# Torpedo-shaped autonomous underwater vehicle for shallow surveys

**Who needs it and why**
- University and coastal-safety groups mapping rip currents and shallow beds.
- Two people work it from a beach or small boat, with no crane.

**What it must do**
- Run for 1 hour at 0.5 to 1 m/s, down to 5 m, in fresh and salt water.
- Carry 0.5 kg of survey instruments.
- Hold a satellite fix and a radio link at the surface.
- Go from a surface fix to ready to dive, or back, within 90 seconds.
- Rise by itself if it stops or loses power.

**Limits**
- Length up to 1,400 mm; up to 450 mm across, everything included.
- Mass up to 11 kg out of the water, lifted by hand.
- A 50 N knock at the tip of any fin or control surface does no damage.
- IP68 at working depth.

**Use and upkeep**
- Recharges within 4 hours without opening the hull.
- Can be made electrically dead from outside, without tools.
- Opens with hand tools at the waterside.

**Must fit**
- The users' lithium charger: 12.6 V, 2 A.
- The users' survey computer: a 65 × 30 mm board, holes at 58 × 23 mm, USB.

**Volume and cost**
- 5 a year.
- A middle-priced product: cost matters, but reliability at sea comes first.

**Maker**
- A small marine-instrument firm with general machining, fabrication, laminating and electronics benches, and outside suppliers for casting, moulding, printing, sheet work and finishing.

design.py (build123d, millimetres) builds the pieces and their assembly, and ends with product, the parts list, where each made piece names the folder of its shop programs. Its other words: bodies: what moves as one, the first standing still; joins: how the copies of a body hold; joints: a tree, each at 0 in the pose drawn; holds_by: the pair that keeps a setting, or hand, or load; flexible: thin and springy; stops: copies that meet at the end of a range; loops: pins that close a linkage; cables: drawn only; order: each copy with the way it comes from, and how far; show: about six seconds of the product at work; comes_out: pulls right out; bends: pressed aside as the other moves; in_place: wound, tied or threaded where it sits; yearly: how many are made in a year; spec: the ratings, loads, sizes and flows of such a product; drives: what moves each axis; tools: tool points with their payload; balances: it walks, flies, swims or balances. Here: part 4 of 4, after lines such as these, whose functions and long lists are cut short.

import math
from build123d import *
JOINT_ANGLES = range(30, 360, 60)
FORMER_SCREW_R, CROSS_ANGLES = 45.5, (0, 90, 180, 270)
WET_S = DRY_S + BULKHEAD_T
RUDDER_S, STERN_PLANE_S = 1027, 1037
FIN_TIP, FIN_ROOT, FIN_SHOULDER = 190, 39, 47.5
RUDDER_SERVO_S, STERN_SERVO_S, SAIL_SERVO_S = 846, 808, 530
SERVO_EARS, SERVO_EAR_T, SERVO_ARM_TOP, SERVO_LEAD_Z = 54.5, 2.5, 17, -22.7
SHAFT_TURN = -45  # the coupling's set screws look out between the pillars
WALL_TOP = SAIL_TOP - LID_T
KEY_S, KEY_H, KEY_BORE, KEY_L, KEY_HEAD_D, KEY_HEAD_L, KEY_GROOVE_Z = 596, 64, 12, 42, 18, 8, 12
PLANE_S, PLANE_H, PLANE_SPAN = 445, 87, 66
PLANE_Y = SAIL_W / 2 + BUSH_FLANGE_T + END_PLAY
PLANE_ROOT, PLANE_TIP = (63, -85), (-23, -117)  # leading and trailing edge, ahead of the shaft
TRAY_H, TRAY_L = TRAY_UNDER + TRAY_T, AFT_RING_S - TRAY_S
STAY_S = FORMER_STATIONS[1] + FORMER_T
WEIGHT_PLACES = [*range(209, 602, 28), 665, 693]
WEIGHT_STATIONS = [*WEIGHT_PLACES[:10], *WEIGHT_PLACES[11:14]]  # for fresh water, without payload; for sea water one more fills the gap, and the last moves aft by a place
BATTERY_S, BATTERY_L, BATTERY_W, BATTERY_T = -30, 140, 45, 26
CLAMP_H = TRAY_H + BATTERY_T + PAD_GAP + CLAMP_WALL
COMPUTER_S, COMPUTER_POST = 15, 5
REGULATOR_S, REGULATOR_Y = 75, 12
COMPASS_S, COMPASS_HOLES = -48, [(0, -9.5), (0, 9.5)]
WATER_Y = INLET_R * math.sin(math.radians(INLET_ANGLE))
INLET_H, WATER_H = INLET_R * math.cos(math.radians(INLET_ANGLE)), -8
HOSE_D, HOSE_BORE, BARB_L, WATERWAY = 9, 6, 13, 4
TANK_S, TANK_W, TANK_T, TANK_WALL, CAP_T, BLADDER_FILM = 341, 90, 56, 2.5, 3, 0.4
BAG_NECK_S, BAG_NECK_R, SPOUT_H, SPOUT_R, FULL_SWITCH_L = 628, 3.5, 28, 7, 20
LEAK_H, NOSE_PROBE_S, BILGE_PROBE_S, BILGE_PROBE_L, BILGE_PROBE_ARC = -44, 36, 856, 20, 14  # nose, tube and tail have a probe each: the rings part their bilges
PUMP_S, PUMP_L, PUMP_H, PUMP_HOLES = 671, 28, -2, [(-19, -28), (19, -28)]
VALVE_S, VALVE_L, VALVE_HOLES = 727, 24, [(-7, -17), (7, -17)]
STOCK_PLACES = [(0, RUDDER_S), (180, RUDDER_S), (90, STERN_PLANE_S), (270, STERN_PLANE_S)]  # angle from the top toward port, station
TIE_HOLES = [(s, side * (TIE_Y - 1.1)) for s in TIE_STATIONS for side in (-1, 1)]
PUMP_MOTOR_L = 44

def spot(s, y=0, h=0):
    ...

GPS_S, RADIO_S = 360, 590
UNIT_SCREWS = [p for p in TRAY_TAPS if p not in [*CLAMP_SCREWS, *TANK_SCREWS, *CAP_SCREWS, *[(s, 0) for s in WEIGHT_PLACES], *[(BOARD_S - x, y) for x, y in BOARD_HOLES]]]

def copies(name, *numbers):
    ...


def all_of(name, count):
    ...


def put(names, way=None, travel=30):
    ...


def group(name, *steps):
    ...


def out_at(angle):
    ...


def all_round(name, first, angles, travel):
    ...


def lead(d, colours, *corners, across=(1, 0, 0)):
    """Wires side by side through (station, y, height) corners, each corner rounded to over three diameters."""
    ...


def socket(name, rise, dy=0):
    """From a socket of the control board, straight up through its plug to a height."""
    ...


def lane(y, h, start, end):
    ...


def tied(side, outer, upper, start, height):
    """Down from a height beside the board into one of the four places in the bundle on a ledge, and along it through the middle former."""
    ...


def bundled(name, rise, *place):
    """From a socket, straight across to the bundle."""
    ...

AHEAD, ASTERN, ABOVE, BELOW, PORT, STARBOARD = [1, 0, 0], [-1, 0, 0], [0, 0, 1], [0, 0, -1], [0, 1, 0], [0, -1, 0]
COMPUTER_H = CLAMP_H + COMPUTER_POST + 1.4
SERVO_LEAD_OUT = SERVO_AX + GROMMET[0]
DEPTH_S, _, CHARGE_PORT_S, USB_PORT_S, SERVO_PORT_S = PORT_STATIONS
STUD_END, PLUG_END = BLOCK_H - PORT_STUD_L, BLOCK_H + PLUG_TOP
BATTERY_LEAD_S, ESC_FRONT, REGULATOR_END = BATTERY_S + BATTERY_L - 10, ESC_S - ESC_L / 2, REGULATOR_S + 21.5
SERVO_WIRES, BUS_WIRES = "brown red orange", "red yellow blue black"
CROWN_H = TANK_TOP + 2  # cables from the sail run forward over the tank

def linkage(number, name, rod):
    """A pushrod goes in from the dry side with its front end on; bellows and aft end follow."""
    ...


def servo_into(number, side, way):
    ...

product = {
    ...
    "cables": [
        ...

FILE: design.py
        *lead(1.2, "green black", (STAY_S + 4, -6, LEAK_H), (648, -6, LEAK_H), *lane(-12, -26, 648, 712), (748, 30, -25), *lane(30, -19, 764, 838),
              (846, 0, -49.3), (BILGE_PROBE_S, 0, -49.3), across=PORT),
        # The nose probe's lead has a loop under the tray, so that it is plugged in before the nose is pushed home
        *lead(1.2, "green black", *socket("nose leak", 6), (122, 37, 6), (105, 37, -27), *lane(16, -32, 90, 0), (0, 0, -36), (22, 0, -49.3), (NOSE_PROBE_S, 0, -49.3)),
        *lead(1, "white white", (BATTERY_LEAD_S + 4, -19, TRAY_H + BATTERY_T), (BATTERY_LEAD_S + 4, -19, 19), *socket("thermistor", 19)[::-1], across=PORT),
        *lead(1.5, "red black", *bundled("pump", 8, -1, 1, 0), (PUMP_S - 6, -42, PUMP_H), (PUMP_S - 6, WATER_Y - PUMP_MOTOR_L, PUMP_H), across=PORT),
        *lead(1.3, "red black", *socket("valve", 14), *tied(-1, 1, 1, TANK_S - 110, 14), (655, -32, 19), (697, WATER_Y, 19), (VALVE_S - 10, WATER_Y, 19), across=PORT),
        *lead(2, "black red", *socket("regulator in", 24), (162, -2, 22), *lane(REGULATOR_Y - 5, CLAMP_H + 5, 115, REGULATOR_END), across=PORT),
        *lead(2, "orange black", *socket("regulator out", 18), *lane(REGULATOR_Y + 5, CLAMP_H + 5, 135, REGULATOR_END)),
        *lead(1.2, "white white", (KEY_S - 3, 11, CROWN_H), (580, 11, CROWN_H), *lane(15, CROWN_H, 560, 235), *lane(17, 31, 195, 155), *socket("reed", 23)[::-1], across=PORT),
        *lead(1.2, "grey grey", (TANK_S - CAP_T - FULL_SWITCH_L, 0, SPOUT_H), (311, 0, SPOUT_H), *lane(0, 38, 290, 240), *lane(0, SPOUT_H, 219, 211), *socket("full", 20)[::-1], across=PORT),
        *lead(1, BUS_WIRES, *socket("compass", 10), (114, 30, 10), *lane(30, 0, 100, -10), (-30, 29, -2), (COMPASS_S + 5, 22, 2), (COMPASS_S + 5, 0, 2), (COMPASS_S + 5, 0, TRAY_H + 9), across=PORT),
        *lead(1.2, BUS_WIRES, *socket("computer", 27), (70, -3, 27), *lane(11.5, 37, COMPUTER_S + 20, COMPUTER_S + 8), (COMPUTER_S + 8, 11.5, COMPUTER_H + 8.5), across=PORT),
        # Under the sail, from the depth sensor and the three connectors
        *lead(1, BUS_WIRES, (DEPTH_S, 0, STUD_END), (DEPTH_S, 0, CROWN_H), (225, 0, CROWN_H), (190, 2, 36), (162, 14, 27), *socket("depth", 27)[::-1], across=PORT),
        *lead(1.3, "red black", (CHARGE_PORT_S, 0, STUD_END), (CHARGE_PORT_S, 0, CROWN_H), *lane(6.5, CROWN_H, 358, 220), (170, 5, 39), *socket("charge", 31)[::-1], across=PORT),
        *lead(1, SERVO_WIRES, (SERVO_PORT_S, 0, STUD_END), (SERVO_PORT_S, 0, CROWN_H), *lane(11, CROWN_H, 395, 235), (200, 20, 26), *socket("sail planes", 24)[::-1], across=PORT),
        *lead(3, "black", (USB_PORT_S, -1.6, STUD_END), (USB_PORT_S, -1.6, CROWN_H), *lane(-11, CROWN_H, 370, 235), *lane(-10, 34, 195, 90),
              (65, -30, COMPUTER_H + 2), (COMPUTER_S + 21, -30, COMPUTER_H + 1.5), (COMPUTER_S + 21, -15, COMPUTER_H + 1.5)),
        *lead(3, "black", (USB_PORT_S, 1.6, STUD_END), (USB_PORT_S, 1.6, CROWN_H), *lane(-7.5, CROWN_H, 370, 235), *lane(-6, 36, 195, 85),
              (58, -27, COMPUTER_H + 7), (COMPUTER_S + 9, -32, COMPUTER_H + 3), (COMPUTER_S + 9, -15, COMPUTER_H + 1.5)),
        # In the sail, to the two plugs. Radio and satellite receiver have sheathed USB leads of four cores, long enough to lift the lid
        *lead(1, SERVO_WIRES, (SAIL_SERVO_S + SERVO_LEAD_OUT, -SERVO_LEAD_Z, PLANE_H), (558, -SERVO_LEAD_Z, PLANE_H), (558, 15, 114), (SERVO_PORT_S, 0, 114), (SERVO_PORT_S, 0, PLUG_END), across=ABOVE),
        *lead(3, "black", (RADIO_S - 45, 6, WALL_TOP - 5), (520, 6, WALL_TOP - 5), (440, 8, 120), (USB_PORT_S, 1.6, 120), (USB_PORT_S, 1.6, PLUG_END)),
        *lead(3, "black", (GPS_S + 20, -14, 124), *lane(-23, 124, 415, 482), *lane(-22, 103, 482, 450), (425, -12, 119), (USB_PORT_S, -1.6, 119), (USB_PORT_S, -1.6, PLUG_END)),
    ],
    "order": [
        put("Tail shell-1"), put("Seal sleeve-1", AHEAD, 145), {"put": ["Tail leak probe-1"], "path": [[0, 0, 5], [70, 0, 0]]}, put("Aft ring-1", AHEAD, 25), *all_round("Joint insert", 7, JOINT_ANGLES, 8),
        put("Hull O-ring-4", AHEAD, 20), put("Hull O-ring-3", AHEAD, 12),
        group("shaft", put("Propeller shaft-1"), put("Shaft clip-2", BELOW, 10),
              *[put([f"Bearing inner ring-{n}", f"Bearing outer ring-{n}"], AHEAD, 35) for n in (2, 1)], put("Shaft clip-1", BELOW, 10),
              put("Shaft hub-1", AHEAD, 10), put("Coupling set screw-2", out_at(SHAFT_TURN), 8)),
        group("housing", put("Seal housing-1"), put("Lip seal-1", AHEAD, 32), put("Lip seal-2", AHEAD, 25), put("Seal spacer-1", AHEAD, 18), put("Housing O-ring-1", AHEAD, 8), put("@shaft", AHEAD, 260)),
        group("motor", put("Motor plate-1"), put(["Motor base-1", "Motor windings-1", "Motor bell-1"], ASTERN, 10), put(all_of("Motor screw", 4), AHEAD, 10),
              put("Motor hub-1", ASTERN, 10), put("Coupling set screw-1", out_at(SHAFT_TURN + 90), 8)),
        group("drive", put("Bulkhead-1"), put("Bulkhead O-ring-1", AHEAD, 10), put("Bulkhead O-ring-2", ASTERN, 10),
              put(all_of("Nipple O-ring", 2), ASTERN, 5), put(all_of("Nipple", 2), ASTERN, 15), put("Port O-ring-6", AHEAD, 5), put("Inlet barb-1", AHEAD, 30), put("Strainer-1", ASTERN, 12),
              put("@housing", ASTERN, 35), put(all_of("Housing screw", 3), ASTERN, 20), put(all_of("Motor pillar", 4), AHEAD, 12),
              put("Coupling disc-1", AHEAD, 10), put("@motor", AHEAD, 60),
              group("servos", put("Servo frame-1"), *servo_into(1, PORT, ABOVE), *servo_into(2, BELOW, STARBOARD)), put("@servos", AHEAD, 20), put(all_of("Pillar screw", 4), AHEAD, 18),
              *linkage(1, "rudder link", "Rudder pushrod-1"), *linkage(2, "stern link", "Stern pushrod-1"),
              group("inlet", put("Inlet hose-1"), put("Hose clip-6", ASTERN, 10), put("Hose clip-5", AHEAD, 10)), put("@inlet", AHEAD, 170)),
        put("@drive", AHEAD, 430), put(all_of("Bulkhead washer", 3), ASTERN, 65), put(all_of("Bulkhead screw", 3), ASTERN, 80),
        group("stern", put("Tail cone-1"), *all_round("Cone insert", 1, CROSS_ANGLES, 8), put("Stern bush-1", ASTERN, 8),
              *[{"put": [f"Fin bush-{n}"], "path": [[6 * v for v in out_at(a + 180)], [50, 0, 0]]} for n, (a, s) in enumerate(STOCK_PLACES, 1)],
              put("Yoke-2", AHEAD, 45), put("Yoke-1", AHEAD, 35),
              *[step for n, (a, s) in enumerate(STOCK_PLACES, 1) for step in (
                  put(f"Fin bush-{n + 4}", out_at(a), 8),
                  group(f"fin {n}", put(f"Fin-{n}"), put(f"Fin cover-{n}", out_at(a + 180), 15), put(f"Stop pin-{n}", out_at(a + 180), 25),
                        put(f"Fin stock-{n}", out_at(a + 180), 80), put(f"Fin pin-{n}", AHEAD, 30)), put(f"@fin {n}", out_at(a), 50))],
              put(all_of("Yoke pin", 4), AHEAD, 45)),
        put("@stern", ASTERN, 205), *all_round("Cone screw", 1, CROSS_ANGLES, 12),
        put("Pivot screw-2", ABOVE, 35), put("Pivot screw-4", STARBOARD, 35),
        put("Drive pin-1", out_at(SHAFT_TURN), 14), put("Propeller-1", ASTERN, 40), put("Propeller nut-1", ASTERN, 12),
        group("tray", put("Tray-1"), put("Middle former-1", ASTERN, 160), put(all_of("Rail", 2), AHEAD, 160),
              put("Fore former-1", AHEAD, 250), put(copies("Rail screw", 1, 2), AHEAD, 15), put(all_of("Weight post", len(WEIGHT_PLACES)), BELOW, 10), put("Leak probe-1", ASTERN, 10),
              group("tank", put("Ballast tank-1"), put("Bladder-1", AHEAD, 305), put("Tank cap-1", AHEAD, 12), put("Tank cap screw-1", AHEAD, 12), put("Full switch-1", AHEAD, 10)),
              {"put": ["@tank"], "path": [[22, 0, 0], [0, 0, 80]]}, put(all_of("Tank screw", 4), ABOVE, 12),
              put("Bladder hose-1", ASTERN, 20), put("Hose clip-1", ASTERN, 32), put("Hose clip-2", ASTERN, 10), put(["Pump body-1", "Pump rotor-1"], ASTERN, 20),
              put("Pump hose-1", ASTERN, 20), put("Hose clip-3", ASTERN, 32), put("Hose clip-4", ASTERN, 10), put("Ballast valve-1", ASTERN, 20),
              put("Motor controller-1", ABOVE, 20), put("Compass-1", ABOVE, 20), put(all_of("Unit screw", len(UNIT_SCREWS)), ABOVE, 12),
              put("Aft former-1", ASTERN, 15), put(copies("Rail screw", 3, 4), ASTERN, 15),
              put(all_of("Stay", 2), ABOVE, 15), put(all_of("Aft stay screw", 2), ASTERN, 15), put(all_of("Fore stay screw", 2), AHEAD, 22), put("Reed switch-1", ABOVE, 10),
              put(all_of("Board post", 4), ABOVE, 10), {"put": ["Control board-1"], "path": [[0, 0, 5], [70, 0, 0], [0, 0, 40]]}, put(all_of("Board screw", 4), ABOVE, 10),
              put("Battery-1", ABOVE, 20), group("clamp", put("Battery clamp-1"), put("Battery pad-1", BELOW, 35)), put("@clamp", ABOVE, 35), put(all_of("Clamp screw", 4), ABOVE, 12),
              put("Computer-1", ABOVE, 10), put(all_of("Computer screw", 4), ABOVE, 10), put("Servo regulator-1", ABOVE, 10),
              {"put": all_of("Cable tie", len(TIE_HOLES)), "in_place": "tied"}),
        put("@tray", AHEAD, 60), *[{"put": [f"Former screw-{n}"], "path": [[18, 0, 0], [15 * v for v in out_at(a)]]} for n, a in enumerate(CROSS_ANGLES, 1)],
        put(all_of("Trim weight", len(WEIGHT_STATIONS)), BELOW, 15), put(all_of("Weight screw", len(WEIGHT_STATIONS)), BELOW, 28),
        group("sail link", put("Sail link-1"), put("Jam nut-5", ASTERN, 15), put(["Rod end-5", "Rod end ball-5"], ASTERN, 12),
              put("Jam nut-6", AHEAD, 15), put(["Rod end-6", "Rod end ball-6"], AHEAD, 12)),
        group("sail drive", put("Servo bracket-1"), *servo_into(3, ABOVE, STARBOARD), put("@sail link", STARBOARD, 15), put("Pivot screw-5", STARBOARD, 15),
              put("Crank-1", PORT, 15), put("Pivot screw-6", STARBOARD, 15)),
        group("lid", put("Sail lid-1"), put([*all_of("Lid lug", 2), *all_of("Lid strip", 2)], BELOW, 15), put(["Satellite receiver-1", "Radio-1"], BELOW, 15)),
        group("middle", put("Middle tube-1"), put(["Port block-1", "Sail deck-1"], ABOVE, 15), put(all_of("Sail end", 2), ABOVE, 20),
              group("port side", put("Port sail side-1"), put("Key socket-1", STARBOARD, 8)), put(all_of("Foot strip", 2), ABOVE, 85), put("@port side", PORT, 30), put("Sail float-1", ABOVE, 60),
              put("Starboard sail side-1", STARBOARD, 15), put("Sail bush-1", STARBOARD, 8), put("Sail bush-2", PORT, 8),
              put(all_of("Port O-ring", 5), ABOVE, 75), put(["Depth sensor-1", "Relief valve-1", *all_of("Hull connector", 3)], ABOVE, 80),
              put("@sail drive", ABOVE, 75), put(all_of("Bracket screw", 4), ABOVE, 80), put("Cross shaft-1", STARBOARD, 105), put("Crank set screw-1", ABOVE, 45),
              *[step for n, way, back in ((1, STARBOARD, PORT), (2, PORT, STARBOARD)) for step in (
                  group(f"plane {n}", put(f"Sail plane-{n}"), put(f"Plane cover-{n}", back, 8), put(f"Plane stop-{n}", back, 25)), put(f"@plane {n}", way, 40))], put(all_of("Plane pin", 2), ABOVE, 15),
              put(["Connector cap-1", *all_of("Connector plug", 2)], ABOVE, 50), put("@lid", ABOVE, 20), put(copies("Lid screw", 1, 2), AHEAD, 15), put(copies("Lid screw", 3, 4), ASTERN, 15)),
        put("@middle", AHEAD, 890), *all_round("Joint screw", 7, JOINT_ANGLES, 12),
        group("nose", put("Nose shell-1"), {"put": ["Nose leak probe-1"], "path": [[0, 0, 5], [-100, 0, 0]]}, put("Fore ring-1", ASTERN, 25), *all_round("Joint insert", 1, JOINT_ANGLES, 8),
              put("Hull O-ring-2", ASTERN, 20), put("Hull O-ring-1", ASTERN, 12)),
        put("@nose", AHEAD, 245), *all_round("Joint screw", 1, JOINT_ANGLES, 12),
        # The hull is drawn 0.25 bar under the air's pressure at the relief valve, and stays under it with the bladder full
        group("power key", put("Key-1"), put("Key magnet-1", STARBOARD, 25), put("Key O-ring-1", STARBOARD, 35)), put("@power key", PORT, 50),
    ],
    "show": [
        {"move": {"ballast pump": 1440, "propeller": 360}, "seconds": 1, "steady": True},
        {"move": {"sail planes": 25, "stern planes": -25, "propeller": 1080}, "seconds": 1.2},
        {"move": {"sail planes": 0, "stern planes": 0, "rudder": 30, "propeller": 1800}, "seconds": 1.2},
        {"move": {"rudder": -30, "propeller": 2520}, "seconds": 1.2},
        {"move": {"rudder": 0, "sail planes": -25, "stern planes": 25, "ballast pump": 0, "propeller": 3240}, "seconds": 1.2},
        {"move": {"sail planes": 0, "stern planes": 0, "propeller": 3600}, "seconds": 0.8},
    ],
    # The mass is an estimate: the water that the hull displaces, less the ballast water.
    "spec": {"grams": 9950, "size": [1300, 380, 380], "volts": 11.1, "ip": 68, "run_hours": 1, "watts": 45,
             "loads": [{"on": "Fin-1", "newtons": 50, "way": PORT, "at": spot(RUDDER_S, 0, FIN_TIP)},  # a knock on the tip; the water's load is 15 N
                       {"on": "Sail plane-1", "newtons": 50, "way": BELOW, "at": spot(PLANE_S - PLANE_TIP[0], -PLANE_Y - PLANE_SPAN, PLANE_H)},
                       {"joint": "propeller", "newton_metres": 0.3}, {"in": "Middle tube-1", "bar": 0.75}],  # 5 m of water, and the hull's vacuum
             "flows": [{"of": "water", "bar": 1, "in": spot(WET_S - 2, WATER_Y, INLET_H), "out": spot(BAG_NECK_S - 5, WATER_Y, WATER_H), "bore": WATERWAY - 0.5}]},
}
